**Hand-over note: visit to a disk-drive head plant**

Their automation team wants a motorized microscope stage for its inspection benches: a sloping one-axis sample table over a fixed video microscope that looks up at the parts. Today operators hold carriers under a loupe, and touch and static spoil parts. The team builds about 25 a year in its own workshop and repairs them with hand tools and catalogue spares. Price class: middle.

**Given by the plant**
- Carrier: 77.5 x 64.5 mm, 0.2 kg loaded. Its polished parts face down in a 38 mm row along the short side. An ear on its left edge, lying on the table, has a 7 mm notch, centred 4 mm outside that edge and 27 mm below the middle.
- Controller: 24 V, 3 A, one two-phase stepping driver, 5 V and two limit inputs, nothing spare. Its stop switch cuts motor power. 15-way and 9-way D-sub; earth on an 8-way plug.
- Motor from their store: NEMA 23 stepper, 0.925 N m, 6.35 mm shaft.
- Camera: C-mount, 1/3 inch, 44 x 29 x 68 mm.
- Lamp: light guide with 8 mm ferrule.
- Monitor: four 14 mm feet on 130 x 199 mm centres, to be kept from sliding by the same unit.

**Needs**
- Bring every part in the row to mid-picture, at up to 20 mm/s, repeating within 0.1 mm.
- Show at least 2.5 mm across the picture and chips of 20 micrometres, sharp along the whole row without refocusing.
- Table sloping 30 to 40 degrees towards a seated operator.
- Without power, the table sinks 5 mm at most, yet a hand moves it with under 30 N.
- A hand leaning on the table's edge with 50 N neither tips nor damages it.
- Table earthed.
- Bench space 500 wide x 600 deep; 300 high and 8 kg without the monitor.
- Clean, dry room.

---

**What the slope and the row ask for**

I take a slope of 35 degrees, the middle of the range. I expect the moving table to weigh 0.3 kg. With the 0.2 kg carrier it pulls down the slope with 0.5 x 9.81 x sin 35 = 2.8 N. That is small. The hard load is the leaning hand: 50 N is 41 N square to the table and 29 N along it.

The row is 38 mm long. I want a limit sensor to trip 2.5 mm before each stop, so I set the travel at 48 mm. That leaves 43 mm between the sensors.

**The picture sets the height**

Polished faces seen from below need light that comes back along the axis. Light from the side would be thrown past the lens. So a half mirror at 45 degrees sits under the objective, and the plant's light guide enters from the right through a small condenser.

For the row to stay sharp, the depth of focus matters more than fine detail. A 4x / 0.10 objective has about 0.55 / 0.10² = 55 micrometres of depth. A 10x / 0.25 would have 9. The 4x resolves 0.61 x 0.55 / 0.10 = 3.4 micrometres, ample for a 20 micrometre chip.

Alone, though, it shows only 4.8 / 4 = 1.2 mm on this sensor, and its image lies 150 mm behind the shoulder. A 50 mm doublet in the tube reduces the image to 0.37 and brings it in to 99.5 mm. The field becomes 3.2 x 2.4 mm. The shorter chain also saves 50 x cos 35 = 41 mm of height. The unit reaches about 265 mm with the table at its top, and the leads need the room left under the camera, so without the doublet it would break the 300 mm limit.

**One post, with the right side open**

A portal with a leg on each side would be stiffer, but a leg would stand where the operator loads carriers and where the camera hangs. I use one 50 mm square aluminium post on a tongue of the base. The motor is on the left, the slide in the middle, and the table overhangs to the right above the optics. The post's top is milled to a ridge. The head block seats on one of its faces with two dowels and two M6 screws, and stays 0.5 mm clear of the other, so only one face sets the angle.

The table's lower end stands 72 mm ahead of the tongue. The wide plate behind locates the monitor, whose feet drop into four 15 mm holes, and it also stops tipping. In 10 mm aluminium the whole base weighs 3.8 kg, with its centre 254 mm behind the tongue's edge. Tipping takes 37 N x 254 / 72 = 130 N. The same base in steel would weigh 11 kg and fail the mass limit by itself.

**Moving it, and letting go of it**

A screw is the usual drive, but the table must move by hand with the power off. Even at a 10 mm lead, the motor's 37 mN m of detent becomes 2π x 37 / 10 = 23 N at the table, before nut friction. A module 0.5 rack with a 24-tooth pinion has a 6 mm radius, so the detent is only 6 N. One turn is 37.7 mm, a full step 0.19 mm, and a sixteenth step 0.012 mm. 20 mm/s needs just 32 rpm.

The detent can hold a resting table but can't stop a moving one, because it gives back over each tooth what it takes. A magnetic brake would need an output that the controller lacks. So I put a friction drag in the motor bracket's bore: a cork ring, a steel disc turned by the flat on the motor's shaft, and an 11 N spring. At a friction of 0.3 and a mean radius of 14.5 mm it gives 48 mN m, or 8 N at the rack. Against it stand 2.8 N of weight and at most 1.3 N from the preload spring.

The rack's gaps and the pinion's teeth give 0.12 mm of backlash between them, more than the repeatability allows. The slope keeps the teeth on one flank, and a light tension spring adds 0.2 to 1.3 N.

At full current the motor gives about 0.6 N m running. Less the drag, and less a tenth for the mesh, that is 80 N at the rack, and about 130 N at standstill. Leaning hand, weight and spring need 33 N, and 130 N would pinch a finger hard at the end blocks. So the driver is set to half the motor's current, 1.05 A a phase. That leaves (0.46 - 0.05) x 0.9 / 0.006 = 62 N at standstill and about 37 N running. Should a driver ever be left at full current, the brass pinion's teeth, which overlap the rack by 4 mm, see 130 / (4 x 0.5 x 0.34) = 190 MPa. Half-hard brass yields near 310 MPa, so it takes that.

**A rail on its side**

The guide is a size 9 miniature rail with a long, preloaded carriage. The carriage is 40 mm long and travels 48, so the rail is 90. Laid flat under the table, its carriage screws would be buried in the head block. On its side, the carriage is screwed through the block's right wall from outside. A hand at the table's lower right corner loads it with up to 6 N m, against a catalogue static rating near 19.

Rail and rack share one milled beam under the table, held by three M3 screws. End blocks with rubber pads stop the table against the head block.

The pinion shaft runs in a 696 and a 695 bearing. An Oldham coupling joins it to the motor, so bracket and block need not be bored in line. The motor's hub is set 13.6 mm from the flange with a gauge, because shaft lengths vary and the hub also sets the drag spring.

**Making 25 a year**

No casting or moulding tool pays at this number. Base, cover, flag and small plates are laser-cut. Post, head block, bracket, beam and table are milled from 6061 and anodised. Shaft, pin, tube and barrel are turned. The block's two bearing seats are bored in one set-up, and the carriage's wall and ledge are cut in one. The clamp arm is brass, so that the aluminium tube slides in it for 3 mm of focus each way without galling. The camera adapter is nickel-plated brass for the same reason, as the camera turns on the tube.

Motor, guide, rack, pinion, coupling, bearings, sensors, objective, glass and camera are bought.

**Wires, assembly and service**

Two slotted sensors under the cover read a flag on the table, and the lower one is home. A small board on the head block feeds both. Only the earth lead moves: 180 mm hang free, of which the top of the travel takes 150. Its serrated washer bites through the anodising.

The post is screwed to the base first. The table is then built with rail and carriage, and lowered into the head block. Then come the shaft, side plate, retainer, bracket and motor. The head goes on the post, and the microscope follows as one unit on its arm. The cover comes off with two screws to reach the sensors.

**Check against the brief**

- Carrier: met, a 78 x 65 mm pocket takes its 77.5 x 64.5 mm, and a 5.5 mm pin stands in the 7 mm notch.
- Row: met, 43 mm between sensors for 38.
- Speed: met, 20 mm/s at 32 rpm.
- Repeatability of 0.1 mm: to be tested. The empty table pulls with only 1.9 N at its lowest, which must exceed the carriage's own drag; if it doesn't, a stronger preload spring must go in. There is no encoder, so the table homes again after every stop.
- Field: met, 3.2 mm for 2.5. Chips: met by the objective, to be tested on the screen.
- Sharp along the row: to be tested. Pocket and rail must stay parallel within about 0.05 mm.
- Slope: met, 35 degrees.
- Sinking without power: to be tested. I estimate 3 mm at most, from the disc's play on its flat after an upward move.
- Hand force: met by calculation, 8 + 6 + 4 = 18 N plus the carriage's drag, for which the limit of 30 N leaves 12.
- Leaning hand: met, 130 N to tip against 50, and 6 N m on a carriage rated near 19. Without power, the hand pushes the table down to its stop.
- Earth: met for the table. The pocket is anodised, so the carrier's own path to earth must be measured, and the pocket's floor kept bare of anodising if there is none.
- Space: met, 410 x 505 mm of 500 x 600, and about 265 high of 300; the coiled cables fit too.
- Mass: met, about 7 kg estimated of the 8 allowed.
- Plant's motor, controller, camera, lamp and monitor: met, but for the camera's 12 V. The controller has no such output, so the plant must name a supply. The camera's video socket ends about 22 mm above the base, so it takes right-angle leads only.
- Repair with hand tools: open for the pinion, which is pressed on, and for the bearings, bonded to the same shaft. The plant must stock a made-up shaft, or these fits must change.
- Cost: not costed. Bought parts and workshop hours must be added up before release, to compare with the middle price class.

Two weak spots remain. The motor is far stronger than the job needs: even at half current it can pinch a finger at the end blocks with up to 62 + 4 = 66 N on the way down, where weight and spring help, and with about 135 N if the driver is left at full current. This hazard stays open: the gaps need a finger guard, which isn't in the model yet, and the plant must say whether its driver can be locked at 1.05 A. The 37 N running is only just above the 33 N needed, so before release the push and the repeatability must be measured at half current. The cover is open at the back, which suits only a clean room.

design.py (build123d, millimetres) builds the pieces and their assembly, and ends with product, the parts list, where each made piece names the folder of its shop programs. Its other words: bodies: what moves as one, the first standing still; joins: how the copies of a body hold; joints: a tree, each at 0 in the pose drawn; holds_by: the pair that keeps a setting, or hand, or load; stops: copies that meet at the end of a range; couples: gears, screws, belts and cables; springs: their two ends; cables: drawn only; order: each copy with the way it comes from, and how far; show: about six seconds of the product at work; in_place: wound, tied or threaded where it sits; carries: the load of its use; yearly: how many are made in a year; spec: the ratings, loads, sizes and flows of such a product; aside: pushed off its place meanwhile; drives: what moves each axis; tools: tool points with their payload. Part 1 of 3:

FILE: design.py
"""Motorized microscope stage: a sloping one-axis sample table over a fixed video microscope."""

import math
from collections import namedtuple

from build123d import *

# The head's pieces stand in the head's frame: x across, u up the slope, n square to the table, whose top is n = 0.

RIGHT, LEFT, BACK, FRONT, UP, DOWN = (1, 0, 0), (-1, 0, 0), (0, 1, 0), (0, -1, 0), (0, 0, 1), (0, 0, -1)
STANDING, HANGING = (Align.CENTER, Align.CENTER, Align.MIN), (Align.CENTER, Align.CENTER, Align.MAX)
PITCH = {2.5: 0.45, 3: 0.5, 4: 0.7, 5: 0.8, 6: 1, 16: 1, 20.32: 0.706, 25.4: 0.794}
CLEAR = {2.5: 2.9, 3: 3.4, 4: 4.5, 6: 6.6}
CAP_HEADS = {2.5: (4.5, 2), 3: (5.5, 2.5), 4: (7, 3), 5: (8.5, 4), 6: (10, 5)}  # ISO 4762: head and key
LEAD_IN = 0.4  # chamfer on bores and shaft ends
# A set of holes. kind: drill, tap or ream; face: the way that the drilled face looks; seat: a counterbore's diameter and depth.
Holes = namedtuple("Holes", "kind d depth face at through seat sink", defaults=(False, None, 0))

# Base and post
BASE_T, BASE_DEPTH, BASE_LEFT, BASE_RIGHT = 10, 298, -170, 240
TONGUE_W, TONGUE_L = 148, 135
BASE_CORNER, BASE_ROOT, BASE_REAR_CORNER = 6, 8, 1
BASE_OUTLINE = [
    (-TONGUE_W / 2, -TONGUE_L, BASE_CORNER), (TONGUE_W / 2, -TONGUE_L, BASE_CORNER), (TONGUE_W / 2, 0, BASE_ROOT),
    (BASE_RIGHT, 0, BASE_CORNER), (BASE_RIGHT, BASE_DEPTH, BASE_REAR_CORNER), (BASE_LEFT, BASE_DEPTH, BASE_REAR_CORNER),
    (BASE_LEFT, 0, BASE_CORNER), (-TONGUE_W / 2, 0, BASE_ROOT)]
BASE_HOLE, BASE_HOLES = 15, [(x, y) for x in (-153, -23) for y in (84, 283)]
BASE_TAPS = Holes("tap", 6, BASE_T, DOWN, [(x, y, 0) for x, y in ((119, 202), (17, -20), (-17, -20), (-40, -46))], True)
POST_W, POST_H, RIDGE_Y, TILT = 50, 139, -4, 35
POST_Y = POST_W / 2 - TONGUE_L
FOOT_SCREWS = [(x, y) for x in (-15, 15) for y in (-15, 15)]
FOOT_DOWELS, FOOT_DOWEL_IN, DOWEL_IN = [(-15, 0), (15, 0)], 6, 8
BASE_SCREWS = Holes("drill", CLEAR[6], BASE_T, DOWN, [(x, POST_Y + y, 0) for x, y in FOOT_SCREWS], True, sink=13.8)
BASE_DOWELS = Holes("ream", 4, FOOT_DOWEL_IN, UP, [(x, POST_Y + y, BASE_T) for x, y in FOOT_DOWELS])
POST_TAPS = Holes("tap", 6, 12, DOWN, [(x, y, 0) for x, y in FOOT_SCREWS])
POST_DOWELS = Holes("ream", 4, 2 * DOWEL_IN - FOOT_DOWEL_IN + 1, DOWN, [(x, y, 0) for x, y in FOOT_DOWELS])
POST_FRONT_H = POST_H - (POST_W / 2 + RIDGE_Y) * math.tan(math.radians(TILT))
POST_REAR_H = POST_H - (POST_W / 2 - RIDGE_Y) / math.tan(math.radians(TILT))
POST_OUTLINE = [(-POST_W / 2, 0, 0), (POST_W / 2, 0, 0), (POST_W / 2, POST_REAR_H, 0), (RIDGE_Y, POST_H, 0), (-POST_W / 2, POST_FRONT_H, 0)]
SEAT_U, RIDGE_N = 4, -56  # the post's ridge in the head's frame
HEAD_ON_POST = Pos(0, RIDGE_Y, POST_H) * Rot(TILT, 0, 0) * Pos(0, -SEAT_U, -RIDGE_N)
POST = Pos(0, POST_Y, BASE_T)
HEAD = POST * HEAD_ON_POST

# Axes
TRAVEL, FOCUS = 48, 3
SLIDE_X, OPTIC_X, OPTIC_U = 8, 45, TRAVEL / 2
SHAFT_U, SHAFT_N = 14, -27

# Sample frame
FRAME_T, SPINE_W, SPINE_L, PADDLE_L, REACH, FRAME_R = 7, 32, 140, 96, 105, 10
SPINE_LEFT, SPINE_RIGHT = SLIDE_X - SPINE_W / 2, SLIDE_X + SPINE_W / 2
FRAME_OUTLINE = [
    (SPINE_LEFT, -SPINE_L / 2, 0), (SPINE_RIGHT, -SPINE_L / 2, 0), (SPINE_RIGHT, -PADDLE_L / 2, FRAME_R),
    (SPINE_LEFT + REACH, -PADDLE_L / 2, FRAME_R), (SPINE_LEFT + REACH, PADDLE_L / 2, FRAME_R),
    (SPINE_RIGHT, PADDLE_L / 2, FRAME_R), (SPINE_RIGHT, SPINE_L / 2, 0), (SPINE_LEFT, SPINE_L / 2, 0)]
POCKET_W, POCKET_L, POCKET_DEPTH, POCKET_R = 78, 65, 2, 3.5
WINDOW_W, WINDOW_L = 34, 62
FRAME_BREAK = 0.3
LAND_L, LAND_H, RIB_H = 112, 1.5, 2.5  # under the spine: the beam's seat, and beside it a rib that lines up the beam and backs the rack
LAND_N, RIB_N = -FRAME_T - LAND_H, -FRAME_T - RIB_H
BEAM_SCREW_U, END_SCREW_U, END_SCREW_X, M3_SEAT = 47, 64.5, 6, (6.2, 3.2)
PIN_AT, PIN_D, PIN_L, PIN_HEAD, PIN_HEAD_H, PIN_ROUND = (2, -27), 3, 3, 5.5, 3.5, 1.5
PIN_SHANK, PIN_CHAMFER = PIN_D + 0.01, 0.3  # knurled and pressed in
EARTH_AT = (SLIDE_X - END_SCREW_X, END_SCREW_U, 0)
END_SCREWS = [p for p in [(SLIDE_X + x, u, 0) for x in (-END_SCREW_X, END_SCREW_X) for u in (-END_SCREW_U, END_SCREW_U)] if p != EARTH_AT]
FRAME_SCREWS = Holes("drill", CLEAR[3], -LAND_N, UP, END_SCREWS + [(SLIDE_X, u, 0) for u in (-BEAM_SCREW_U, BEAM_SCREW_U)], True, M3_SEAT)
FRAME_MIDDLE = Holes("drill", CLEAR[3], -LAND_N, UP, [(SLIDE_X, 0, 0)], True, (M3_SEAT[0], M3_SEAT[1] + POCKET_DEPTH))
FRAME_EARTH = Holes("drill", CLEAR[3], -LAND_N, UP, [EARTH_AT], True)
FRAME_PIN = Holes("ream", PIN_D, PIN_L + 0.3, UP, [(*PIN_AT, 0)])

# Profile rail guide, miniature 9 with a long carriage, preloaded by its maker. It lies on its side:
# the rail rides on the table's beam, and the carriage is screwed to the head block's right wall from outside
RAIL_L, RAIL_W, RAIL_H, RAIL_WAIST, RAIL_HOLES, RAIL_HOLE, RAIL_SEAT = 90, 9, 6.5, 7.4, range(-40, 41, 20), 3.5, (6, 3.5)
GUIDE_H, GUIDE_GAP, GUIDE_PLAY, GUIDE_N = 10, 2, 0.15, -18
CARRIAGE_W, CARRIAGE_L, CARRIAGE_STEEL, CARRIAGE_U = 20, 39.9, 29.9, 38
CARRIAGE_TAPS = Holes("tap", 3, 3, UP, [(x, y, GUIDE_H) for x in (-8, 8) for y in (-7.5, 7.5)], True)
BEAM_W, BEAM_L, BEAM_LIP, BEAM_TONGUE_H, BEAM_ROOT = 6, 114, 1.5, 4, 3  # the lip is the rail's shoulder
BEAM_LEFT, RAIL_X, RAIL_U = SLIDE_X - BEAM_W / 2, SLIDE_X + BEAM_W / 2, CARRIAGE_U - TRAVEL / 2
BEAM_RIGHT, BEAM_BOTTOM, LIP_BOTTOM, WALL_X = RAIL_X + BEAM_LIP, GUIDE_N - RAIL_W / 2, GUIDE_N + RAIL_W / 2, RAIL_X + GUIDE_H
BEAM_TAPS = Holes("tap", 3, 7.5, UP, [(SLIDE_X, u, LAND_N) for u in (-BEAM_SCREW_U, 0, BEAM_SCREW_U)])
BEAM_RAIL_TAPS = Holes("tap", 3, BEAM_W, RIGHT, [(RAIL_X, RAIL_U + u, GUIDE_N) for u in RAIL_HOLES], True)

# Stock rack and pinion, module 0.5: 37.7 mm a turn, 0.19 mm a full step
MODULE, TEETH, PRESSURE, BACKLASH, ROOT_FILLET, GEAR_W = 0.5, 24, 20, 0.06, 0.15, 5
PITCH_R, TOOTH_PITCH = MODULE * TEETH / 2, math.pi * MODULE
RACK_L, RACK_GAPS, RACK_SCREW_PITCH, RACK_SCREW_DOWN = 70, 45, 40, 4
RACK_H, RACK_X, RACK_U = RIB_N - (SHAFT_N + PITCH_R) + MODULE, BEAM_LEFT - GEAR_W, SHAFT_U - TRAVEL / 2
BEAM_RACK_TAPS = Holes("tap", 3, BEAM_W + BEAM_LIP, LEFT, [(BEAM_LEFT, RACK_U + s * RACK_SCREW_PITCH / 2, RIB_N - RACK_SCREW_DOWN) for s in (-1, 1)], True)
PINION_TURN = math.degrees(math.remainder(SHAFT_U - RACK_U, TOOTH_PITCH) / PITCH_R)
Bearing = namedtuple("Bearing", "bore d w race")
NEAR, FAR = Bearing(6, 15, 5, 8.9), Bearing(5, 13, 4, 7.6)  # 696 and 695
BOND, END_FLOAT = 0.02, 0.2  # the inner rings slide on with retaining compound; the far outer ring floats
KNURL, SHOULDER, SHIM_D, SHIM_T, FLAT_DEPTH, FLAT_L = NEAR.bore + 0.01, 7, 8, 1, 0.5, 8
PINION_Z = NEAR.w + SHIM_T  # from the head block's left face
RETAINER_T, RETAINER_W, RETAINER_L, RETAINER_BORE, RETAINER_SCREW, RETAINER_R = 1.5, 18, 34, 13, 12.5, 4
SIDE_U, SIDE_H, SIDE_BORE = (5, 51), 28, 11  # the side plate lies under the carriage's screws and closes the far bearing

# End blocks, plates, pads and preload spring
PLATE_T, END_H, END_T, PLATE_SCREW_X = 1.5, 12, 8.5, 10.5
PAD_T, PAD_W, PAD_H, PAD_R = 1, 4, 10, 1  # one meets each wall of the head block
PLATE_H, PLATE_R = END_H - 0.4, 1
END_U = SPINE_L / 2 - PLATE_T - END_T
BEAM_OVERALL = SPINE_L - 2 * PLATE_T - 0.1
BEAM_HALF = [(BEAM_OVERALL / 2, LAND_N, 0), (BEAM_OVERALL / 2, LAND_N - BEAM_TONGUE_H, 0), (BEAM_L / 2, LAND_N - BEAM_TONGUE_H, BEAM_ROOT), (BEAM_L / 2, BEAM_BOTTOM, 0)]
BEAM_OUTLINE = [(-u, n, r) for u, n, r in BEAM_HALF] + BEAM_HALF[::-1]
NOTCH_W, NOTCH_H = BEAM_W + 0.1, 6  # takes the beam's tongue
END_TAPS = Holes("tap", 3, END_H, UP, [(x, END_SCREW_U - END_U, 0) for x in (-END_SCREW_X, END_SCREW_X)], True)
END_POST_TAP = Holes("tap", 3, END_H - NOTCH_H, UP, [(0, END_SCREW_U - END_U, -NOTCH_H)], True)
END_PLATE_TAPS = Holes("tap", 3, END_T, BACK, [(x, END_T, -END_H / 2) for x in (-PLATE_SCREW_X, PLATE_SCREW_X)], True)
POST_D, POST_THREAD, POST_NECK, POST_GROOVE, POST_HOOK, POST_L = 5, 5, 3, 1.5, 7.5, 9.4  # the spring's loop slips over the head
POST_SLOT, POST_SLOT_DEPTH = 1, 0.6
SPRING_D, SPRING_WIRE, SPRING_COILS, SPRING_FREE, SPRING_U = 6, 0.4, 56, 33, 26  # 0.2 to 1.3 N down the slope
SPRING_N = -FRAME_T - END_H - POST_HOOK
SPRING_FROM, SPRING_TO = SPRING_U - (POST_NECK + SPRING_WIRE) / 2, END_SCREW_U + (POST_NECK + SPRING_WIRE) / 2  # its loops bear on the necks' far sides
SPRING_L = SPRING_TO - SPRING_FROM

# Head block
BLOCK_W, BLOCK_L, BLOCK_RIGHT, BLOCK_TOP, BLOCK_BOTTOM, LIP_N = 32, 70, POST_W / 2, -7.5, -108, RIDGE_N + 0.5
BLOCK_LEFT, BLOCK_X = BLOCK_RIGHT - BLOCK_W, BLOCK_RIGHT - BLOCK_W / 2
SHAFT_END = BLOCK_W - END_FLOAT
BLOCK_FRONT, BLOCK_BACK = OPTIC_U - BLOCK_L / 2, OPTIC_U + BLOCK_L / 2
NEAR_SEAT_L, CHANNEL_W, CHANNEL_N = PINION_Z + GEAR_W + 1, 10, SPRING_N - POST_HOOK
CHANNELS = {  # left, right and floor, from the top down
    "rack screws' way": (RACK_X - 3.5, WALL_X, RIB_N - 2 * RACK_SCREW_DOWN), "rack's way": (RACK_X - 1, WALL_X, BEAM_BOTTOM - 1),
    "carriage's ledge": (SLIDE_X - CHANNEL_W / 2, WALL_X, GUIDE_N - CARRIAGE_W / 2), "spring's way": (SLIDE_X - CHANNEL_W / 2, SLIDE_X + CHANNEL_W / 2, CHANNEL_N)}
ARM_N, ARM_T, ARM_W, ARM_END, ARM_TONGUE_W, ARM_TONGUE_END = -87, 16, 36, 69, 20, -5
ARM_BACK = OPTIC_U + ARM_W / 2
SEAM = 0.4  # depth of the line across the block's back, level with the arm's top; the jaw below it is one with the block
SLOT_FRONT, SLOT_BACK = ARM_BACK - ARM_TONGUE_W, ARM_BACK + 0.3
ARM_SCREW = (BLOCK_X, ARM_BACK - ARM_TONGUE_W / 2)
HEAD_SCREW_N, HEAD_GRIP, HEAD_SEAT = (-72, -102), 25, 12
HEAD_DOWELS = [(BLOCK_X + x, SEAT_U, -87) for x in (-9, 9)]
BRACKET_SCREWS, BRACKET_DOWELS, FOOT_N = (SHAFT_U - 10, SHAFT_U + 10), (SHAFT_U - 19, SHAFT_U + 19), -49
BOARD_AT, BOARD_SCREWS, SPACER = (39, -72), [(-14, -8), (14, -8)], 4
BLOCK_CARRIAGE_HOLES = Holes("drill", CLEAR[3], BLOCK_RIGHT - WALL_X, RIGHT, [(BLOCK_RIGHT, CARRIAGE_U + x, GUIDE_N + y) for x, y, _ in CARRIAGE_TAPS.at], True)
BLOCK_SPRING_TAP = Holes("tap", 3, 6, UP, [(SLIDE_X, SPRING_U, CHANNEL_N)])
BLOCK_RETAINER_TAPS = Holes("tap", 3, 5.5, LEFT, [(BLOCK_LEFT, SHAFT_U + u, SHAFT_N) for u in (-RETAINER_SCREW, RETAINER_SCREW)])
BLOCK_BRACKET_TAPS = Holes("tap", 4, 12, LEFT, [(BLOCK_LEFT, u, FOOT_N) for u in BRACKET_SCREWS])
BLOCK_BRACKET_DOWELS = Holes("ream", 4, DOWEL_IN, LEFT, [(BLOCK_LEFT, u, FOOT_N) for u in BRACKET_DOWELS])
BLOCK_BOARD_TAPS = Holes("tap", 3, 7.5, LEFT, [(BLOCK_LEFT, BOARD_AT[0] - x, BOARD_AT[1] + y) for x, y in BOARD_SCREWS])
BLOCK_UPPER_TAP = Holes("tap", 6, 12, FRONT, [(BLOCK_X, SEAT_U, HEAD_SCREW_N[0])])
BLOCK_LOWER_TAP = Holes("tap", 6, SLOT_FRONT - SEAT_U, FRONT, [(BLOCK_X, SEAT_U, HEAD_SCREW_N[1])], True)
BLOCK_POST_DOWELS = Holes("ream", 4, DOWEL_IN, FRONT, HEAD_DOWELS)
BLOCK_SPARE_TAPS = Holes("tap", 5, 8, BACK, [(BLOCK_X, BLOCK_BACK, n) for n in (-54, -71)])
BLOCK_ARM_SETS = Holes("tap", 4, BLOCK_BACK - SLOT_BACK, BACK, [(BLOCK_X + x, BLOCK_BACK, -97) for x in (-10, 10)], True)
BLOCK_ARM_TAP = Holes("tap", 6, 14, DOWN, [(*ARM_SCREW, ARM_N)])
CLIP_AT, CLIP_D, EARTH_D = (-17, SEAT_U, -76), 4.8, 3  # the limit cable's clip, and the earth lead
CLIP_W, CLIP_T, CLIP_ARM, CLIP_TAIL, M4_WASHER_T = 10, 1.2, {CLIP_D: 10.5, EARTH_D: 9.5}, 5, 0.8
POST_SCREWS = Holes("drill", CLEAR[6], HEAD_GRIP, BACK, [(BLOCK_X, SEAT_U, n) for n in HEAD_SCREW_N], True)
POST_HEAD_DOWELS = Holes("ream", 4, DOWEL_IN + 1, BACK, HEAD_DOWELS)
POST_CLIP_TAP = Holes("tap", 4, 9, BACK, [CLIP_AT])

# Stepper motor, NEMA 23: flange 57.2, holes on 47.2, pilot 38.1, shaft 6.35
MOTOR_X, MOTOR_D, MOTOR_L, FLANGE, FLANGE_T, FLANGE_R, MOTOR_PITCH = -41, 56.4, 48, 57.2, 4.8, 5, 47.2
PILOT, PILOT_H, MOTOR_SHAFT, SHAFT_FRONT, SHAFT_REAR, BELL_L, GROMMET_Z = 38.1, 1.5, 6.35, 20.6, 15, 10, -42.8
STACK, YOKE_R, SHELL_R, POLES, POLE_W, SHOE_R, ROTOR_R, AIR_GAP = (-32, -11), 23.3, 27.2, 8, 5, 16, 14.3, 0.15
ROTOR_TEETH, MAGNET_T, COIL_T, COIL_R, TIE_R = 50, 3, 2.3, (16.6, 21.6), 25
MOTOR_BEARING, MOTOR_BEARING_W, MOTOR_BEARING_Z = 19, 5.5, (-6, -44.5)

# Oldham coupling 16 x 18: each shaft ends at its hub's inner face, and the slider takes 0.5 of offset between them
COUPLING_D, HUB_L, HUB_GAP, SLIDER_PLAY, SLIDER_BORE, TENON_W, TENON_H = 16, 7, 4, 0.1, 7, 4, 1.5
COUPLING_X = MOTOR_X + SHAFT_FRONT - HUB_L  # the motor's hub is set by a gauge from the flange, as the shaft's length strays
STUB = BLOCK_LEFT - COUPLING_X - HUB_L - HUB_GAP
HUB_TAP = Holes("tap", 3, COUPLING_D / 2, RIGHT, [(COUPLING_D / 2, 0, HUB_L / 2)], True)

# Friction drag in the bracket's pilot bore, which stops and holds the table without current.
# The spring presses the disc on the cork with 11 N: at a friction of 0.3 that is 50 mN m, or 8 N at the rack
DRAG_D, LINING_BORE, LINING_T, DISC_T, DISC_PLAY = 34, 24, 5, 1.5, 0.1
DRAG_SPRING_D, DRAG_WIRE, DRAG_COILS, DRAG_FREE = 9, 0.8, 2.5, 10
DISC_BORE, DISC_FLAT = MOTOR_SHAFT + 2 * DISC_PLAY, MOTOR_SHAFT / 2 - FLAT_DEPTH + DISC_PLAY
DISC_Z = PILOT_H + LINING_T  # from the motor's face
DRAG_SPRING_L = COUPLING_X - MOTOR_X - DISC_Z - DISC_T

# Motor bracket, cover, sensors and flag
BRACKET_W, BRACKET_T, BRACKET_TOP, FOOT_TOP = 58, 8, 3, -42
BRACKET_FRONT, BRACKET_BACK, BRACKET_INSIDE = SHAFT_U - BRACKET_W / 2, SHAFT_U + BRACKET_W / 2, MOTOR_X + BRACKET_T
PILOT_BORE = PILOT + 0.05
DISC_ROOM = 2  # the pilot bore runs on into the foot, so that the drag disc turns clear of it
PILOT_DEPTH = DISC_Z + DISC_T + DISC_ROOM
COVER_W, COVER_T, COVER_TOP_U, COVER_ROLL_U, COVER_R, COVER_ROLL = 32.5, 2, 82, -8, 35, 60
COVER_STEP, COVER_STEP_R, COVER_CUT_L, COVER_CUT_W, COVER_CUT_R, COVER_SCREW = 4, 1, 16, 13, 8, 18
BRACKET_OUTLINE = [(BRACKET_FRONT, LIP_N, 0), (BRACKET_BACK, LIP_N, 0), (BRACKET_BACK, BRACKET_TOP, 0), (COVER_ROLL_U, BRACKET_TOP, 0), (BRACKET_FRONT, BRACKET_TOP - 1.5, 0)]
SENSOR_W, SENSOR_T, SENSOR_H, SENSOR_SLOT, SENSOR_SLOT_H, SENSOR_HOLES, SENSOR_PLUG = 13.4, 8, 27.5, 5, 8, 14, 24.3
LOWER_U, LOWER_TIP_N, UPPER_U, UPPER_TIP_X, UPPER_N = -29.5, -13, 74, -13, -7.5  # the lower fork stands, the upper one lies
TAB_T, TAB_H, TAB_PITCH, TAB_SPAN, TAB_NOSE, TAB_R = 3, 15, 6.5, 24.5, 4.5, 2
PAIR = (-TAB_PITCH / 2, TAB_PITCH / 2)
SENSOR_X, TAB_N, TAB_REACH = BRACKET_INSIDE + TAB_T + SENSOR_W / 2, LOWER_TIP_N - SENSOR_HOLES, SHAFT_U - TAB_SPAN - LOWER_U
TAB_TAPS = Holes("tap", 2.5, TAB_T, UP, [(0, y, TAB_T) for y in PAIR], True)
BAR_W, BAR_H, BAR_TOP, BAR_U = 14, 13, UPPER_N - SENSOR_W / 2, SHAFT_U + TAB_SPAN
BAR_SUNK, BAR_PLAY = 1, 0.05  # a groove in the bracket keeps the bar level, and its fork within 0.4 of the blade's line
BAR_X = BRACKET_INSIDE - BAR_SUNK
BAR_GROOVE = ((BAR_X, BRACKET_INSIDE), (SHAFT_U, BRACKET_BACK), (BAR_TOP - BAR_H - BAR_PLAY, BAR_TOP + BAR_PLAY))
BAR_HOLES = Holes("drill", CLEAR[3], BAR_W, RIGHT, [(BAR_X + BAR_W, BAR_U, BAR_TOP - BAR_H / 2 + n) for n in PAIR], True)
BAR_TAPS = Holes("tap", 2.5, 7.5, UP, [(UPPER_TIP_X - SENSOR_HOLES + x, UPPER_U, BAR_TOP) for x in PAIR])
FLAG_T, FLAG_R, FLAG_WEB_N, FLAG_DIP, FLAG_LEG_U, FLAG_WEB_U, FLAG_RELIEF, FLAG_BLADE = 1, 1, -9, 5, -19, -10, 4, 10
TRIP = 2.5  # each sensor trips so far before its stop; the parts' tolerances take 1.3 of it at most
FLAG_FROM, FLAG_TO, FLAG_TIP_X = LOWER_U - TRIP, UPPER_U + TRIP - TRAVEL, UPPER_TIP_X - FLAG_DIP
FLAG_TIP_N, FLAG_EDGE_N = LOWER_TIP_N - FLAG_DIP, UPPER_N + FLAG_T / 2 + FLAG_R
FRAME_FLAG_TAPS = Holes("tap", 2.5, 6, LEFT, [(SPINE_LEFT, u, -FRAME_T / 2) for u in (-13, 9)])
BRACKET_MOTOR_TAPS = Holes("tap", 5, BRACKET_T, LEFT, [(MOTOR_X, SHAFT_U + u, SHAFT_N + MOTOR_PITCH / 2) for u in (-MOTOR_PITCH / 2, MOTOR_PITCH / 2)], True)
BRACKET_FOOT_TAPS = Holes("tap", 5, 8.5, LEFT, [(MOTOR_X, u, SHAFT_N - MOTOR_PITCH / 2) for _, u, _ in BRACKET_MOTOR_TAPS.at])
BRACKET_HOLES = Holes("drill", CLEAR[4], BLOCK_LEFT - MOTOR_X, LEFT, [(MOTOR_X, u, FOOT_N) for u in BRACKET_SCREWS], True, (7.6, 4.5))
BRACKET_DOWEL_HOLES = Holes("ream", 4, DOWEL_IN + 1, RIGHT, [(BLOCK_LEFT, u, FOOT_N) for u in BRACKET_DOWELS])
BRACKET_TAB_TAPS = Holes("tap", 3, BRACKET_T, LEFT, [(MOTOR_X, SHAFT_U - TAB_SPAN, TAB_N + n) for n in PAIR], True)
BRACKET_BAR_TAPS = Holes("tap", 3, BRACKET_T - BAR_SUNK, LEFT, [(MOTOR_X, u, n) for _, u, n in BAR_HOLES.at], True)
BRACKET_CLIP_TAP = Holes("tap", 4, SHAFT_N - LIP_N - PILOT_BORE / 2 + 0.5, DOWN, [(MOTOR_X + 5, SHAFT_U, LIP_N)], True)
BRACKET_COVER_TAPS = Holes("tap", 3, 7, UP, [(MOTOR_X + BRACKET_T / 2, SHAFT_U + u, BRACKET_TOP) for u in (-COVER_SCREW, COVER_SCREW)])

# Limit board with its JST PH headers
BOARD_W, BOARD_H, BOARD_T, BOARD_R, BOARD_HOLE = 37, 26, 1.6, 2, 3.2
HEADERS = {"J1": (4, 10, 8), "J2": (3, -10, 8), "J3": (3, 0, -8)}  # ways and place: cable, upper sensor, lower sensor
PH_PITCH, PH_HOLE, PH_T, PH_H, PH_DEPTH, PH_CAP, PH_OFFSET = 2, 0.75, 4.5, 6, 4.8, 2, 0.55

# Microscope. The DIN objective focuses 45 above its shoulder and would form its image 150 below it;
# an f 50 reducer, 83 before that image, brings it to the sensor at 0.37 of its size: 1.5 x in all, a field of 3.2 x 2.4
RMS, C_MOUNT, FLANGE_FOCUS = 20.32, 25.4, 17.526  # RMS objective thread 0.8 x 36; C-mount 1 x 32
CUBE_W, CUBE_H, CUBE_N, RMS_L, PORT_THREAD, PORT_THREAD_L = 36, 32, -78, 6, 16, 5
TUBE_D, COLLAR_D = 22, 30
SPIGOT, TUBE_BORE, FIT = 21, 14, 0.03
SWIVEL_D, SWIVEL_L, SWIVEL_SET, SWIVEL_GROOVE, SWIVEL_ROOT = 19, 13, 9.5, 3.4, 17.4  # the adapter turns on this end, and its screws bear in the groove
REDUCER_D, REDUCER_RADII, CROWN_T, FLINT_T = 12.5, (27.05, -23.52, -88.28), 2.5, 1.1
REDUCER_BORE, REDUCER_SEAT, STOP_BORE, STOP_L = REDUCER_D + 0.1, 5.7, 11.7, 3.3
COLLAR_L, TUBE_L = CUBE_N - ARM_N - FOCUS, ARM_T + 2 * FOCUS
TUBE_END = -COLLAR_L - TUBE_L - SWIVEL_L
MIRROR_W, MIRROR_L, MIRROR_T, MIRROR_ANGLE, SPIGOT_L, SPIGOT_SET, SPIGOT_FLAT = 18, 25.4, 1, 45, 24.5, 8, 6
MIRROR_Z = CUBE_H / 2 - MIRROR_T / math.cos(math.radians(MIRROR_ANGLE))
CUBE_RMS_TAP = Holes("tap", RMS, RMS_L, UP, [(0, 0, CUBE_H)], True)
CUBE_PORT_TAP = Holes("tap", PORT_THREAD, 14, RIGHT, [(CUBE_W / 2, 0, CUBE_H / 2)], True)
CUBE_SET_TAP = Holes("tap", 4, (CUBE_W - SPIGOT) / 2 + 0.5, LEFT, [(-CUBE_W / 2, 0, SPIGOT_SET)], True)
CUBE_SPARE_TAP = Holes("tap", 2.5, 4, FRONT, [(0, -CUBE_W / 2, 26.5)])
PORT_D, PORT_L, PORT_NECK, PORT_NECK_L, FLUTES, FLUTE_D, FLUTE_L, FLUTE_DEPTH = 27, 19, 21, 3, 12, 4, 13, 1.2
PORT_BORE, LENS_D, LENS_EDGE, LENS_T, LENS_SEAT, PORT_TAP_L, PORT_DRILL_L = 10, 12, 1.8, 3.8, 13, 6, 8.5
LENS_BORE = LENS_D + 0.1
CAP_T, CAP_BORE = 5, 8  # takes the 8 mm ferrule of a light guide
CAP_NOSE_D, CAP_NOSE_L, CAP_LIP_BORE, CAP_LIP = 13, 2.5, 6.5, 1  # the ferrule stops on the lip, 2.7 short of the condenser
CAP_SET_TAP = Holes("tap", 2.5, (PORT_D - CAP_BORE) / 2 + 0.3, RIGHT, [(PORT_D / 2, 0, CAP_T / 2)], True)
THREAD_RELIEF, RELIEF_DEPTH = 1.5, 0.7  # length, and depth in pitches
ADAPTER_D, ADAPTER_L, ADAPTER_NECK, ADAPTER_NECK_L, C_MOUNT_L = 28, 22, 24, 5, 4
ADAPTER_GROOVES, ADAPTER_GROOVE, ADAPTER_GROOVE_DEPTH, ADAPTER_BEVEL = (9, 14.5), 1, 0.5, 1
ADAPTER_N = CUBE_N - COLLAR_L - TUBE_L
ADAPTER_TAPS = [Holes("tap", 3, (ADAPTER_D - SWIVEL_D) / 2 + 0.3, (x, y, 0), [(x * ADAPTER_D / 2, y * ADAPTER_D / 2, ADAPTER_L - SWIVEL_SET)], True)
                for x, y in ((math.cos(math.radians(a)), math.sin(math.radians(a))) for a in (90, 210, 330))]
ARM_SLIT, PINCH_X = 1.5, 63
ARM_OUTLINE = [
    (ARM_TONGUE_END, SLOT_FRONT, 1), (BLOCK_RIGHT, SLOT_FRONT, 0), (BLOCK_RIGHT, ARM_BACK - ARM_W, 0),
    (ARM_END, ARM_BACK - ARM_W, 1), (ARM_END, ARM_BACK, 1), (ARM_TONGUE_END, ARM_BACK, 1)]
ARM_HOLE = Holes("drill", CLEAR[6], ARM_T, UP, [(*ARM_SCREW, 0)], True)
ARM_PINCH_HOLE = Holes("drill", CLEAR[4], ARM_W / 2, FRONT, [(PINCH_X, ARM_BACK - ARM_W, -ARM_T / 2)], True, (7.6, 4.5))
ARM_PINCH_TAP = Holes("tap", 4, ARM_W / 2, BACK, [(PINCH_X, ARM_BACK, -ARM_T / 2)], True)
OBJECTIVE_STEPS = [(26, 6), (24, 3), (21, 3), (18, 4)]  # diameter and length, from the shoulder up
OBJECTIVE_EYE, OBJECTIVE_THREAD_L = 11, 4.5
CAMERA_W, CAMERA_H, CAMERA_L, CAMERA_FRONT, CAMERA_WALL = 44, 29, 68, 8, 1.5
CAMERA_LAND, CAMERA_SCREW, CAMERA_SCREW_PITCH = (34, 0.8, 6), (3.5, 1.2), (38, 23)  # the mounting land's width, height and length; the screws' heads
CAMERA_SOCKETS = [(12, 12, 9), (-3, 10, 14, True), (-14.5, 9, 8)]  # place, diameter, length, bayonet: supply, BNC video, lens

# Harness
TERMINAL_T, TERMINAL_NECK, TERMINAL_BEND, TERMINAL_BARREL, SLEEVE_D, SLEEVE_L = 0.75, 6, 55, 3.3, 4.3, 10
WASHER_T, LOCK_T, TAG_T, TAG_L = 0.5, 0.4, 0.3, 13
HANK_D, STRAND, TIE_W, TIE_T = 34, 6.6, 3.6, 1.2
HANK = Pos(-153, -46, HANK_D / 2 + TIE_T) * Rot(0, 0, 4)
DSUB_9, DSUB_15, DSUB_PITCH = 25, 33.3, 2.74  # D-sub screw spacings and contact pitch
HOOD_T, HOOD_SEAM, LIMIT_HOOD_L, MOTOR_HOOD_L, EARTH_PLUG = 15, 0.4, 42, 26, (60, 17, 16)
HOOD_SCREWS, JACK_EAR = [(16, -6.6), (16, 6.6)], 8
LIMIT_PLUG = Pos(-131, -182, HOOD_T / 2) * Rot(0, 0, -88)
MOTOR_PLUG = Pos(-72, -118, 27) * Rot(0, 0, -76) * Rot(0, -22, 0) * Rot(12, 0, 0)
EARTH_PLUG_AT = Pos(-152, -146, EARTH_PLUG[2] / 2) * Rot(0, 0, -108)


def profile(corners, plane=Plane.XY):
    """A sketch through corners (x, y, radius)."""
    with BuildSketch(plane) as sketch:
        Polygon(*[corner[:2] for corner in corners], align=None)
        for x, y, radius in corners:
            if radius:
                fillet(sketch.vertices().sort_by_distance((x, y, 0))[0], radius)
    return sketch.sketch


def section(points):
    """Half a section (radius, z), to revolve about z."""
    return profile([(r, z, 0) for r, z in points], Plane.XZ)


def facing(at, way):
    return Location(Plane(origin=at, z_dir=way))


def pilot(holes):
    """Diameter and depth of the drill that goes first."""
    if holes.kind == "drill":
        return holes.d, holes.depth
    d, more = (holes.d - PITCH[holes.d], 3 * PITCH[holes.d]) if holes.kind == "tap" else (holes.d - 0.2, 0.6)
    return round(d * 20) / 20, holes.depth + (0 if holes.through else more)


def drill(*sets, place=Location()):
    """Cuts sets of holes in the part that is being built."""
    for holes in sets:
        d, depth = pilot(holes)
        with Locations(*[place * facing(at, holes.face) for at in holes.at]):
            Cylinder(holes.d / 2, holes.depth, align=HANGING, mode=Mode.SUBTRACT)
            if not holes.through:
                Cylinder(d / 2, depth, align=HANGING, mode=Mode.SUBTRACT)
                with Locations(facing((0, 0, -depth), DOWN)):
                    Cone(d / 2, 0, d / 2 / math.tan(math.radians(70)), align=STANDING, mode=Mode.SUBTRACT)
            if holes.seat:
                Cylinder(holes.seat[0] / 2, holes.seat[1], align=HANGING, mode=Mode.SUBTRACT)
            if sink := holes.sink or (holes.kind == "ream") * (holes.d + 0.6):
                Cone(0, sink / 2, sink / 2, align=HANGING, mode=Mode.SUBTRACT)


def brick(x, y, z, mode=Mode.ADD):
    """A box between two values on each axis, in the part that is being built."""
    with Locations(Pos(*[(a + b) / 2 for a, b in (x, y, z)])):
        Box(*[abs(b - a) for a, b in (x, y, z)], mode=mode)


def rod(d, start, end, mode=Mode.ADD):
    """A cylinder along z, in the part that is being built."""
    with Locations((0, 0, (start + end) / 2)):
        Cylinder(d / 2, abs(end - start), mode=mode)


def bore(d, at, face, depth, both=False):
    """A bore with a lead-in at its mouth, or at both."""
    with Locations(facing(at, face)):
        rod(d, 0, -depth, Mode.SUBTRACT)
        with Locations(Location(), *[facing((0, 0, -depth), DOWN)] * both):
            Cone(d / 2, d / 2 + LEAD_IN, LEAD_IN, align=HANGING, mode=Mode.SUBTRACT)


def male_thread(d, length):
    """Section of a thread that hangs from z = 0, from its tip to the relief under the shoulder."""
    root = d / 2 - RELIEF_DEPTH * PITCH[d]
    return [(root, -length), (d / 2, -length + d / 2 - root), (d / 2, -THREAD_RELIEF), (root, -THREAD_RELIEF), (root, 0)]


# Stand

def make_base():
    with BuildPart() as base:
        extrude(profile(BASE_OUTLINE), BASE_T)
        with Locations(*BASE_HOLES):
            rod(BASE_HOLE, 0, BASE_T, Mode.SUBTRACT)
        drill(BASE_TAPS, BASE_SCREWS, BASE_DOWELS)
    return base.part


def make_post():
    with BuildPart() as post:
        extrude(profile(POST_OUTLINE, Plane.YZ), POST_W / 2, both=True)
        drill(POST_TAPS, POST_DOWELS)
        drill(POST_SCREWS, POST_HEAD_DOWELS, POST_CLIP_TAP, place=HEAD_ON_POST)
        with Locations(*[HEAD_ON_POST * facing(at, FRONT) for at in POST_SCREWS.at]):
            rod(HEAD_SEAT, HEAD_GRIP, POST_H, Mode.SUBTRACT)
    return post.part


def make_head_block():
    across, along = (BLOCK_LEFT, BLOCK_RIGHT), (BLOCK_FRONT, BLOCK_BACK)
    with BuildPart() as block:
        brick(across, along, (BLOCK_BOTTOM, BLOCK_TOP))
        brick(across, (BLOCK_FRONT, SEAT_U), (BLOCK_BOTTOM, LIP_N), Mode.SUBTRACT)
        brick(across, (SLOT_FRONT, SLOT_BACK), (BLOCK_BOTTOM, ARM_N), Mode.SUBTRACT)
        for left, right, floor in CHANNELS.values():
            brick((left, right), along, (floor, BLOCK_TOP), Mode.SUBTRACT)
        seam = [(BLOCK_BACK, ARM_N - SEAM, 0), (BLOCK_BACK, ARM_N + SEAM, 0), (BLOCK_BACK - SEAM, ARM_N, 0)]
        extrude(profile(seam, Plane.YZ.offset(BLOCK_LEFT)), BLOCK_W, dir=RIGHT, mode=Mode.SUBTRACT)
        bore(NEAR.d, (BLOCK_LEFT, SHAFT_U, SHAFT_N), LEFT, NEAR_SEAT_L)
        bore(FAR.d, (BLOCK_RIGHT, SHAFT_U, SHAFT_N), RIGHT, BLOCK_W)
        drill(BLOCK_CARRIAGE_HOLES, BLOCK_SPRING_TAP, BLOCK_RETAINER_TAPS, BLOCK_BRACKET_TAPS, BLOCK_BRACKET_DOWELS, BLOCK_BOARD_TAPS)
        drill(BLOCK_UPPER_TAP, BLOCK_LOWER_TAP, BLOCK_POST_DOWELS, BLOCK_SPARE_TAPS, BLOCK_ARM_SETS, BLOCK_ARM_TAP)
    return block.part


def make_side_plate():
    """Its x runs up the slope and its y square to the table."""
    with BuildPart() as plate:
        with BuildSketch():
            with Locations((sum(SIDE_U) / 2, BLOCK_TOP - SIDE_H / 2)):
                RectangleRounded(SIDE_U[1] - SIDE_U[0], SIDE_H, PLATE_R)
            with Locations((SHAFT_U, SHAFT_N)):
                Circle(SIDE_BORE / 2, mode=Mode.SUBTRACT)
            with Locations(*[at[1:] for at in BLOCK_CARRIAGE_HOLES.at]):
                Circle(CLEAR[3] / 2, mode=Mode.SUBTRACT)
        extrude(amount=RETAINER_T)
    return plate.part


def make_motor_bracket():
    with BuildPart() as bracket:
        extrude(profile(BRACKET_OUTLINE, Plane.YZ.offset(MOTOR_X)), BRACKET_T)
        brick((BRACKET_INSIDE, BLOCK_LEFT), (BRACKET_FRONT, BRACKET_BACK), (LIP_N, FOOT_TOP))
        bore(PILOT_BORE, (MOTOR_X, SHAFT_U, SHAFT_N), LEFT, PILOT_DEPTH)
        brick(*BAR_GROOVE, Mode.SUBTRACT)
        drill(BRACKET_MOTOR_TAPS, BRACKET_FOOT_TAPS, BRACKET_HOLES, BRACKET_DOWEL_HOLES)
        drill(BRACKET_TAB_TAPS, BRACKET_BAR_TAPS, BRACKET_CLIP_TAP, BRACKET_COVER_TAPS)
    return bracket.part


def make_cover():
    centre, middle_r = (COVER_ROLL_U, BRACKET_TOP - COVER_R), COVER_R + COVER_T / 2
    cut_angle = COVER_ROLL - math.degrees(COVER_CUT_L / 2 / middle_r)
    half = COVER_CUT_L / 2
    corner = [(-1, -half - 1, 0), (COVER_W, -half - 1, 0), (COVER_W, -half, 0), (COVER_CUT_W, -half, COVER_CUT_R), (COVER_STEP, half, COVER_STEP_R), (-1, half, 0)]
    with BuildPart() as cover:
        brick((MOTOR_X, MOTOR_X + COVER_W), (COVER_ROLL_U, COVER_TOP_U), (BRACKET_TOP, BRACKET_TOP + COVER_T))
        with BuildSketch(Plane.XZ.offset(-COVER_ROLL_U)):
            with Locations((MOTOR_X, BRACKET_TOP)):
                Rectangle(COVER_W, COVER_T, align=Align.MIN)
        revolve(axis=Axis((0, *centre), RIGHT), revolution_arc=COVER_ROLL)
        tangent = Plane(Pos(MOTOR_X, *centre) * Rot(cut_angle, 0, 0) * Pos(0, 0, COVER_R))
        extrude(profile(corner, tangent), 3 * COVER_T, both=True, mode=Mode.SUBTRACT)
        with Locations(*BRACKET_COVER_TAPS.at):
            rod(CLEAR[3], 0, COVER_T, Mode.SUBTRACT)
    return cover.part


def make_sensor_tab():
    with BuildPart() as tab:
        with BuildSketch():
            with Locations((TAB_REACH / 2, 0)):
                RectangleRounded(TAB_REACH + 2 * TAB_NOSE, TAB_H, TAB_R)
            with Locations(*[(TAB_REACH, y) for y in PAIR]):
                Circle(CLEAR[3] / 2, mode=Mode.SUBTRACT)
        extrude(amount=TAB_T)
        drill(TAB_TAPS)
    return tab.part


def make_sensor_bar():
    with BuildPart() as bar:
        brick((BAR_X, BAR_X + BAR_W), (BAR_U - TAB_NOSE, UPPER_U + TAB_NOSE), (BAR_TOP - BAR_H, BAR_TOP))
        drill(BAR_HOLES, BAR_TAPS)
    return bar.part


# Table

def make_sample_frame():
    with BuildPart() as frame:
        extrude(profile(FRAME_OUTLINE), -FRAME_T)
        chamfer(frame.faces().sort_by(Axis.Z)[-1].edges(), FRAME_BREAK)
        for across, bottom in (((BEAM_LEFT, BEAM_RIGHT), LAND_N), ((RACK_X, BEAM_LEFT), RIB_N)):
            brick(across, (-LAND_L / 2, LAND_L / 2), (bottom, -FRAME_T))
        for width, length, depth in ((POCKET_W, POCKET_L, POCKET_DEPTH), (WINDOW_W, WINDOW_L, FRAME_T)):
            with BuildSketch():
                with Locations((OPTIC_X, 0)):
                    RectangleRounded(width, length, POCKET_R)
            extrude(amount=-depth, mode=Mode.SUBTRACT)
        drill(FRAME_SCREWS, FRAME_MIDDLE, FRAME_EARTH, FRAME_PIN, FRAME_FLAG_TAPS)
    return frame.part


def make_carrier_pin():
    shank = PIN_SHANK / 2
    with BuildPart() as pin:
        revolve(section([(0, -PIN_L), (shank - PIN_CHAMFER, -PIN_L), (shank, PIN_CHAMFER - PIN_L), (shank, 0), (PIN_HEAD / 2, 0), (PIN_HEAD / 2, PIN_HEAD_H), (0, PIN_HEAD_H)]))
        fillet(pin.faces().sort_by(Axis.Z)[-1].edges(), PIN_ROUND)
    return pin.part


def make_slide_beam():
    with BuildPart() as beam:
        extrude(profile(BEAM_OUTLINE, Plane.YZ.offset(BEAM_LEFT)), BEAM_W, dir=RIGHT)
        brick((RAIL_X, BEAM_RIGHT), (-BEAM_L / 2, BEAM_L / 2), (LIP_BOTTOM, LAND_N))
        drill(BEAM_TAPS, BEAM_RAIL_TAPS, BEAM_RACK_TAPS)
    return beam.part


def make_rack():
    slope, pitch_z = math.tan(math.radians(PRESSURE)), MODULE - RACK_H
    half = (TOOTH_PITCH / 2 + BACKLASH) / 2
    with BuildPart() as rack:
        brick((0, GEAR_W), (-RACK_L / 2, RACK_L / 2), (-RACK_H, 0))
        with BuildSketch(Plane.YZ):
            with GridLocations(TOOTH_PITCH, 1, RACK_GAPS, 1):
                Polygon(*[(side * (half - rise * slope), pitch_z + rise) for side, rise in ((-1, -MODULE), (1, -MODULE), (1, 1.25 * MODULE), (-1, 1.25 * MODULE))], align=None)
        extrude(amount=GEAR_W, both=True, mode=Mode.SUBTRACT)
        drill(Holes("drill", CLEAR[3], GEAR_W, LEFT, [(0, s * RACK_SCREW_PITCH / 2, -RACK_SCREW_DOWN) for s in (-1, 1)], True))
    return rack.part


def make_end_block():
    with BuildPart() as block:
        brick((-SPINE_W / 2, SPINE_W / 2), (0, END_T), (-END_H, 0))
        brick((-NOTCH_W / 2, NOTCH_W / 2), (0, END_T), (-NOTCH_H, 0), Mode.SUBTRACT)
        drill(END_TAPS, END_POST_TAP, END_PLATE_TAPS)
    return block.part


def make_end_plate():
    """Backs up the beam's screws: its end block is pushed up to the beam before it is screwed down."""
    with BuildPart() as plate:
        with BuildSketch():
            RectangleRounded(SPINE_W, PLATE_H, PLATE_R)
            with GridLocations(2 * PLATE_SCREW_X, 1, 2, 1):
                Circle(CLEAR[3] / 2, mode=Mode.SUBTRACT)
        extrude(amount=PLATE_T)
    return plate.part


def make_stop_pad():
    with BuildPart() as pad:
        with BuildSketch():
            RectangleRounded(PAD_W, PAD_H, PAD_R)
        extrude(amount=PAD_T)
    return pad.part


def make_flag():
    """A strip on the spine's side, with an upright vane for the lower sensor and a flat blade for the upper one."""
    outer, inner, vane = SPINE_LEFT, SPINE_LEFT - FLAG_T, SENSOR_X - FLAG_T / 2
    zed = [
        (outer, 0, 0), (inner, 0, 0), (inner, FLAG_WEB_N, FLAG_R), (vane, FLAG_WEB_N, FLAG_R + FLAG_T),
        (vane, FLAG_TIP_N, 0), (vane + FLAG_T, FLAG_TIP_N, 0), (vane + FLAG_T, FLAG_WEB_N - FLAG_T, FLAG_R), (outer, FLAG_WEB_N - FLAG_T, FLAG_R + FLAG_T)]
    top, under = UPPER_N + FLAG_T / 2, UPPER_N - FLAG_T / 2
    angle = [(outer, 0, 0), (inner, 0, 0), (inner, top, FLAG_R), (FLAG_TIP_X, top, 0), (FLAG_TIP_X, under, 0), (outer, under, FLAG_R + FLAG_T)]
    with BuildPart() as flag:
        extrude(profile(zed, Plane.XZ.offset(-FLAG_FROM)), FLAG_WEB_U - FLAG_FROM, dir=BACK)
        brick((outer - FLAG_RELIEF, outer), (FLAG_FROM, FLAG_LEG_U), (FLAG_TIP_N, 0), Mode.SUBTRACT)
        brick((vane, vane + FLAG_T + FLAG_R), (FLAG_FROM + FLAG_BLADE, FLAG_WEB_U), (FLAG_TIP_N, 0), Mode.SUBTRACT)
        brick((inner, outer), (FLAG_WEB_U, FLAG_TO), (FLAG_EDGE_N, 0))
        extrude(profile(angle, Plane.XZ.offset(-FLAG_TO)), FLAG_BLADE, dir=FRONT)
        drill(Holes("drill", CLEAR[2.5], FLAG_T, RIGHT, FRAME_FLAG_TAPS.at, True))
    return flag.part


def make_spring_post():
    r, neck, low, high = POST_D / 2, POST_NECK / 2, POST_HOOK - POST_GROOVE / 2, POST_HOOK + POST_GROOVE / 2
    with BuildPart() as post:
        revolve(section([(0, -POST_THREAD), *male_thread(3, POST_THREAD), (r, 0), (r, low), (neck, low), (neck, high), (r, high), (r, POST_L + POST_SLOT_DEPTH), (0, POST_L + POST_SLOT_DEPTH)]))
        brick((-r, r), (-POST_SLOT / 2, POST_SLOT / 2), (POST_L, POST_L + POST_SLOT_DEPTH), Mode.SUBTRACT)
    return post.part


def make_tube_shape(outside, inside, length):
    with BuildPart() as tube:
        rod(outside, 0, length)
        rod(inside, 0, length, Mode.SUBTRACT)
    return tube.part


def make_spring():  # a plain tube from loop to loop
    return make_tube_shape(SPRING_D, SPRING_D - 2 * SPRING_WIRE, SPRING_L)


def rail_section(play=0):
    w, waist, h = RAIL_W / 2 + play, RAIL_WAIST / 2 + play, RAIL_H
    half = [(w, -play), (w, 0.45 * h), (waist, 0.58 * h), (waist, 0.68 * h), (w, 0.8 * h), (w, 0.95 * h + play), (w - 0.05 * h, h + play)]
    return profile([(y, z, 0) for y, z in half] + [(-y, z, 0) for y, z in half[::-1]], Plane.YZ)


def make_guide_rail():
    with BuildPart() as rail:
        extrude(rail_section(), RAIL_L / 2, both=True)
        drill(Holes("drill", RAIL_HOLE, RAIL_H, UP, [(x, 0, RAIL_H) for x in RAIL_HOLES], True, RAIL_SEAT))
    return rail.part


def make_guide_carriage():  # its balls aren't drawn
    with BuildPart() as carriage:
        with Locations((0, 0, GUIDE_GAP)):
            Box(CARRIAGE_STEEL, CARRIAGE_W, GUIDE_H - GUIDE_GAP, align=STANDING)
            chamfer(carriage.edges().filter_by(Axis.X).group_by(Axis.Z)[-1], 0.2)
            Box(CARRIAGE_L, CARRIAGE_W - 0.6, GUIDE_H - GUIDE_GAP - 0.4, align=STANDING)
        extrude(rail_section(GUIDE_PLAY), CARRIAGE_L / 2, both=True, mode=Mode.SUBTRACT)
        drill(CARRIAGE_TAPS)
    return carriage.part

# Drive

def make_pinion():
    base_r, root_r, tip_r = PITCH_R * math.cos(math.radians(PRESSURE)), PITCH_R - 1.25 * MODULE, PITCH_R + MODULE
    involute = lambda r: math.tan(a := math.acos(min(base_r / r, 1))) - a
    half = lambda r: (TOOTH_PITCH / 2 - BACKLASH) / 2 / PITCH_R + involute(PITCH_R) - involute(r)
    flank = lambda r, side: (r * math.cos(half(r)), side * r * math.sin(half(r)))
    foot = lambda side: (root_r - ROOT_FILLET, flank(root_r, side)[1] + side * ROOT_FILLET)
    with BuildSketch() as tooth:
        with BuildLine():
            for side in (-1, 1):
                Line(foot(side), flank(base_r, side))
                ThreePointArc(*[flank(r, side) for r in (base_r, PITCH_R, tip_r)])
            ThreePointArc(flank(tip_r, -1), (tip_r, 0), flank(tip_r, 1))
            Line(foot(-1), foot(1))
        make_face()
    with BuildPart() as pinion:
        with BuildSketch():
            Circle(root_r)
            with PolarLocations(0, TEETH):
                add(tooth.sketch)
        extrude(amount=GEAR_W)
        bore(NEAR.bore, (0, 0, GEAR_W), UP, GEAR_W, both=True)
    return pinion.part


def make_pinion_shaft():
    with BuildPart() as shaft:
        rod(NEAR.bore - BOND, -STUB, PINION_Z)
        rod(KNURL, PINION_Z, PINION_Z + GEAR_W)
        rod(SHOULDER, PINION_Z + GEAR_W, SHAFT_END - FAR.w)
        rod(FAR.bore - BOND, SHAFT_END - FAR.w, SHAFT_END)
        chamfer([edge for k in (0, -1) for edge in shaft.faces().sort_by(Axis.Z)[k].edges()], LEAD_IN)
        brick((NEAR.bore / 2 - FLAT_DEPTH, SHOULDER), (-SHOULDER, SHOULDER), (-STUB, FLAT_L - STUB), Mode.SUBTRACT)
    return shaft.part


def make_bearing_retainer():
    with BuildPart() as retainer:
        with BuildSketch():
            RectangleRounded(RETAINER_L, RETAINER_W, RETAINER_R)
            Circle(RETAINER_BORE / 2, mode=Mode.SUBTRACT)
            with GridLocations(2 * RETAINER_SCREW, 1, 2, 1):
                Circle(CLEAR[3] / 2, mode=Mode.SUBTRACT)
        extrude(amount=RETAINER_T)
    return retainer.part


def make_coupling_hub(shaft, tenon_turn):
    with BuildPart() as hub:
        rod(COUPLING_D, 0, HUB_L + TENON_H)
        chamfer(hub.faces().sort_by(Axis.Z)[0].edges(), LEAD_IN)
        with Locations(Rot(0, 0, tenon_turn), Rot(0, 0, tenon_turn + 180)):
            brick((TENON_W / 2, COUPLING_D), (-COUPLING_D, COUPLING_D), (HUB_L, HUB_L + TENON_H), Mode.SUBTRACT)
        bore(shaft + 0.02, (0, 0, 0), DOWN, HUB_L + TENON_H)
        drill(HUB_TAP)
    return hub.part


def make_coupling_slider():
    half = HUB_GAP / 2 - SLIDER_PLAY
    with BuildPart() as slider:
        rod(COUPLING_D, -half, half)
        rod(SLIDER_BORE, -half, half, Mode.SUBTRACT)
        with Locations(Location(), Rot(180, 0, 90)):
            brick((-TENON_W / 2, TENON_W / 2), (-COUPLING_D, COUPLING_D), (-half, TENON_H - half), Mode.SUBTRACT)
    return slider.part


def make_drag_lining():
    return make_tube_shape(DRAG_D, LINING_BORE, LINING_T)


def make_drag_disc():
    with BuildPart() as disc:
        with BuildSketch():
            Circle(DRAG_D / 2)
            Circle(DISC_BORE / 2, mode=Mode.SUBTRACT)
            with Locations((DISC_FLAT, 0)):
                Rectangle(DISC_BORE, DISC_BORE, align=(Align.MIN, Align.CENTER))
        extrude(amount=DISC_T)
    return disc.part


def make_drag_spring():  # a plain tube
    return make_tube_shape(DRAG_SPRING_D, DRAG_SPRING_D - 2 * DRAG_WIRE, DRAG_SPRING_L)


def tie_screw_places():
    return PolarLocations(TIE_R, 4, 45)


def make_motor_front_bell():
    with BuildPart() as bell:
        with BuildSketch():
            RectangleRounded(FLANGE, FLANGE, FLANGE_R)
            with GridLocations(MOTOR_PITCH, MOTOR_PITCH, 2, 2):
                Circle(2.6, mode=Mode.SUBTRACT)
        extrude(amount=-FLANGE_T)
        rod(PILOT, 0, PILOT_H)
        rod(MOTOR_BEARING + 5, -FLANGE_T, MOTOR_BEARING_Z[0] - 1)
        rod(MOTOR_BEARING, MOTOR_BEARING_Z[0] - 1, MOTOR_BEARING_Z[0] + MOTOR_BEARING_W, Mode.SUBTRACT)
        rod(MOTOR_SHAFT + 2, -FLANGE_T, PILOT_H, Mode.SUBTRACT)
        with tie_screw_places():
            rod(3, -FLANGE_T, -0.8, Mode.SUBTRACT)
    return bell.part


def make_motor_stator():
    with BuildPart() as stator:
        rod(MOTOR_D, BELL_L - MOTOR_L, -FLANGE_T)
        rod(2 * SHELL_R, BELL_L - MOTOR_L, -FLANGE_T, Mode.SUBTRACT)
        with BuildSketch(Plane.XY.offset(STACK[0])):
            Circle(SHELL_R)
            Circle(YOKE_R, mode=Mode.SUBTRACT)
            Circle(SHOE_R)
            with PolarLocations(SHOE_R, POLES):
                Rectangle(4, 2, mode=Mode.SUBTRACT)
            with PolarLocations((SHOE_R + YOKE_R) / 2, POLES, 180 / POLES):
                Rectangle(YOKE_R - SHOE_R + 2, POLE_W)
            Circle(ROTOR_R + AIR_GAP, mode=Mode.SUBTRACT)
            with tie_screw_places():
                Circle(1.55, mode=Mode.SUBTRACT)
        extrude(amount=STACK[1] - STACK[0])
    return stator.part


def make_motor_coil():
    length = STACK[1] - STACK[0]
    with BuildPart() as coil:
        with BuildSketch(Plane.YZ.offset(COIL_R[0])):
            RectangleRounded(POLE_W + 2 * COIL_T, length + 2 * COIL_T, COIL_T)
            Rectangle(POLE_W, length, mode=Mode.SUBTRACT)
        extrude(amount=COIL_R[1] - COIL_R[0])
    return coil.part


def make_motor_rear_bell():
    face, seat = BELL_L - MOTOR_L, MOTOR_BEARING_Z[1]
    with BuildPart() as bell:
        rod(MOTOR_D, -MOTOR_L, face)
        fillet(bell.faces().sort_by(Axis.Z)[0].edges(), 1.5)
        rod(2 * YOKE_R - 3, seat, face, Mode.SUBTRACT)
        rod(MOTOR_BEARING + 5, seat, seat + MOTOR_BEARING_W)
        rod(MOTOR_BEARING, seat - 0.5, face, Mode.SUBTRACT)
        rod(MOTOR_SHAFT + 2, -MOTOR_L, face, Mode.SUBTRACT)
        with tie_screw_places():
            rod(3.1, -MOTOR_L, face, Mode.SUBTRACT)
            rod(5.6, -MOTOR_L, 1 - MOTOR_L, Mode.SUBTRACT)
        with Locations(facing((0, 0, GROMMET_Z), LEFT)):
            rod(7.5, YOKE_R - 3, MOTOR_D, Mode.SUBTRACT)
    return bell.part


def make_motor_grommet():
    with BuildPart() as grommet:
        rod(7.5, -5, 0)
        rod(9.5, 0, 2)
        rod(6, -5, 2, Mode.SUBTRACT)
    return grommet.part


def make_motor_rotor():
    cap = (STACK[1] - STACK[0] - MAGNET_T) / 2
    with BuildPart() as rotor:
        rod(MOTOR_SHAFT, -MOTOR_L - SHAFT_REAR, SHAFT_FRONT)
        chamfer(rotor.edges().filter_by(GeomType.CIRCLE), LEAD_IN)
        rod(MOTOR_SHAFT + 2, MOTOR_BEARING_Z[1] + MOTOR_BEARING_W, MOTOR_BEARING_Z[0])
        rod(2 * ROTOR_R - 4, *STACK)
        for start, turn in ((STACK[0], 0), (STACK[1] - cap, 180 / ROTOR_TEETH)):
            with BuildSketch(Plane.XY.offset(start)):
                Circle(ROTOR_R)
                with PolarLocations(ROTOR_R, ROTOR_TEETH, turn):
                    Circle(0.55, mode=Mode.SUBTRACT)
            extrude(amount=cap)
        brick((MOTOR_SHAFT / 2 - FLAT_DEPTH, MOTOR_SHAFT), (-MOTOR_SHAFT, MOTOR_SHAFT), (SHAFT_FRONT - 15, SHAFT_FRONT), Mode.SUBTRACT)
    return rotor.part


# Microscope

def make_clamp_arm():
    with BuildPart() as arm:
        extrude(profile(ARM_OUTLINE), -ARM_T)
        bore(TUBE_D, (OPTIC_X, OPTIC_U, 0), UP, ARM_T, both=True)
        brick((OPTIC_X, ARM_END), (OPTIC_U - ARM_SLIT / 2, OPTIC_U + ARM_SLIT / 2), (-ARM_T, 0), Mode.SUBTRACT)
        drill(ARM_HOLE, ARM_PINCH_HOLE, ARM_PINCH_TAP)
    return arm.part


def make_optical_block():
    with BuildPart() as block:
        Box(CUBE_W, CUBE_W, CUBE_H, align=STANDING)
        bore(SPIGOT, (0, 0, 0), DOWN, CUBE_H - RMS_L)
        drill(CUBE_RMS_TAP, CUBE_PORT_TAP, CUBE_SET_TAP, CUBE_SPARE_TAP)
    return block.part
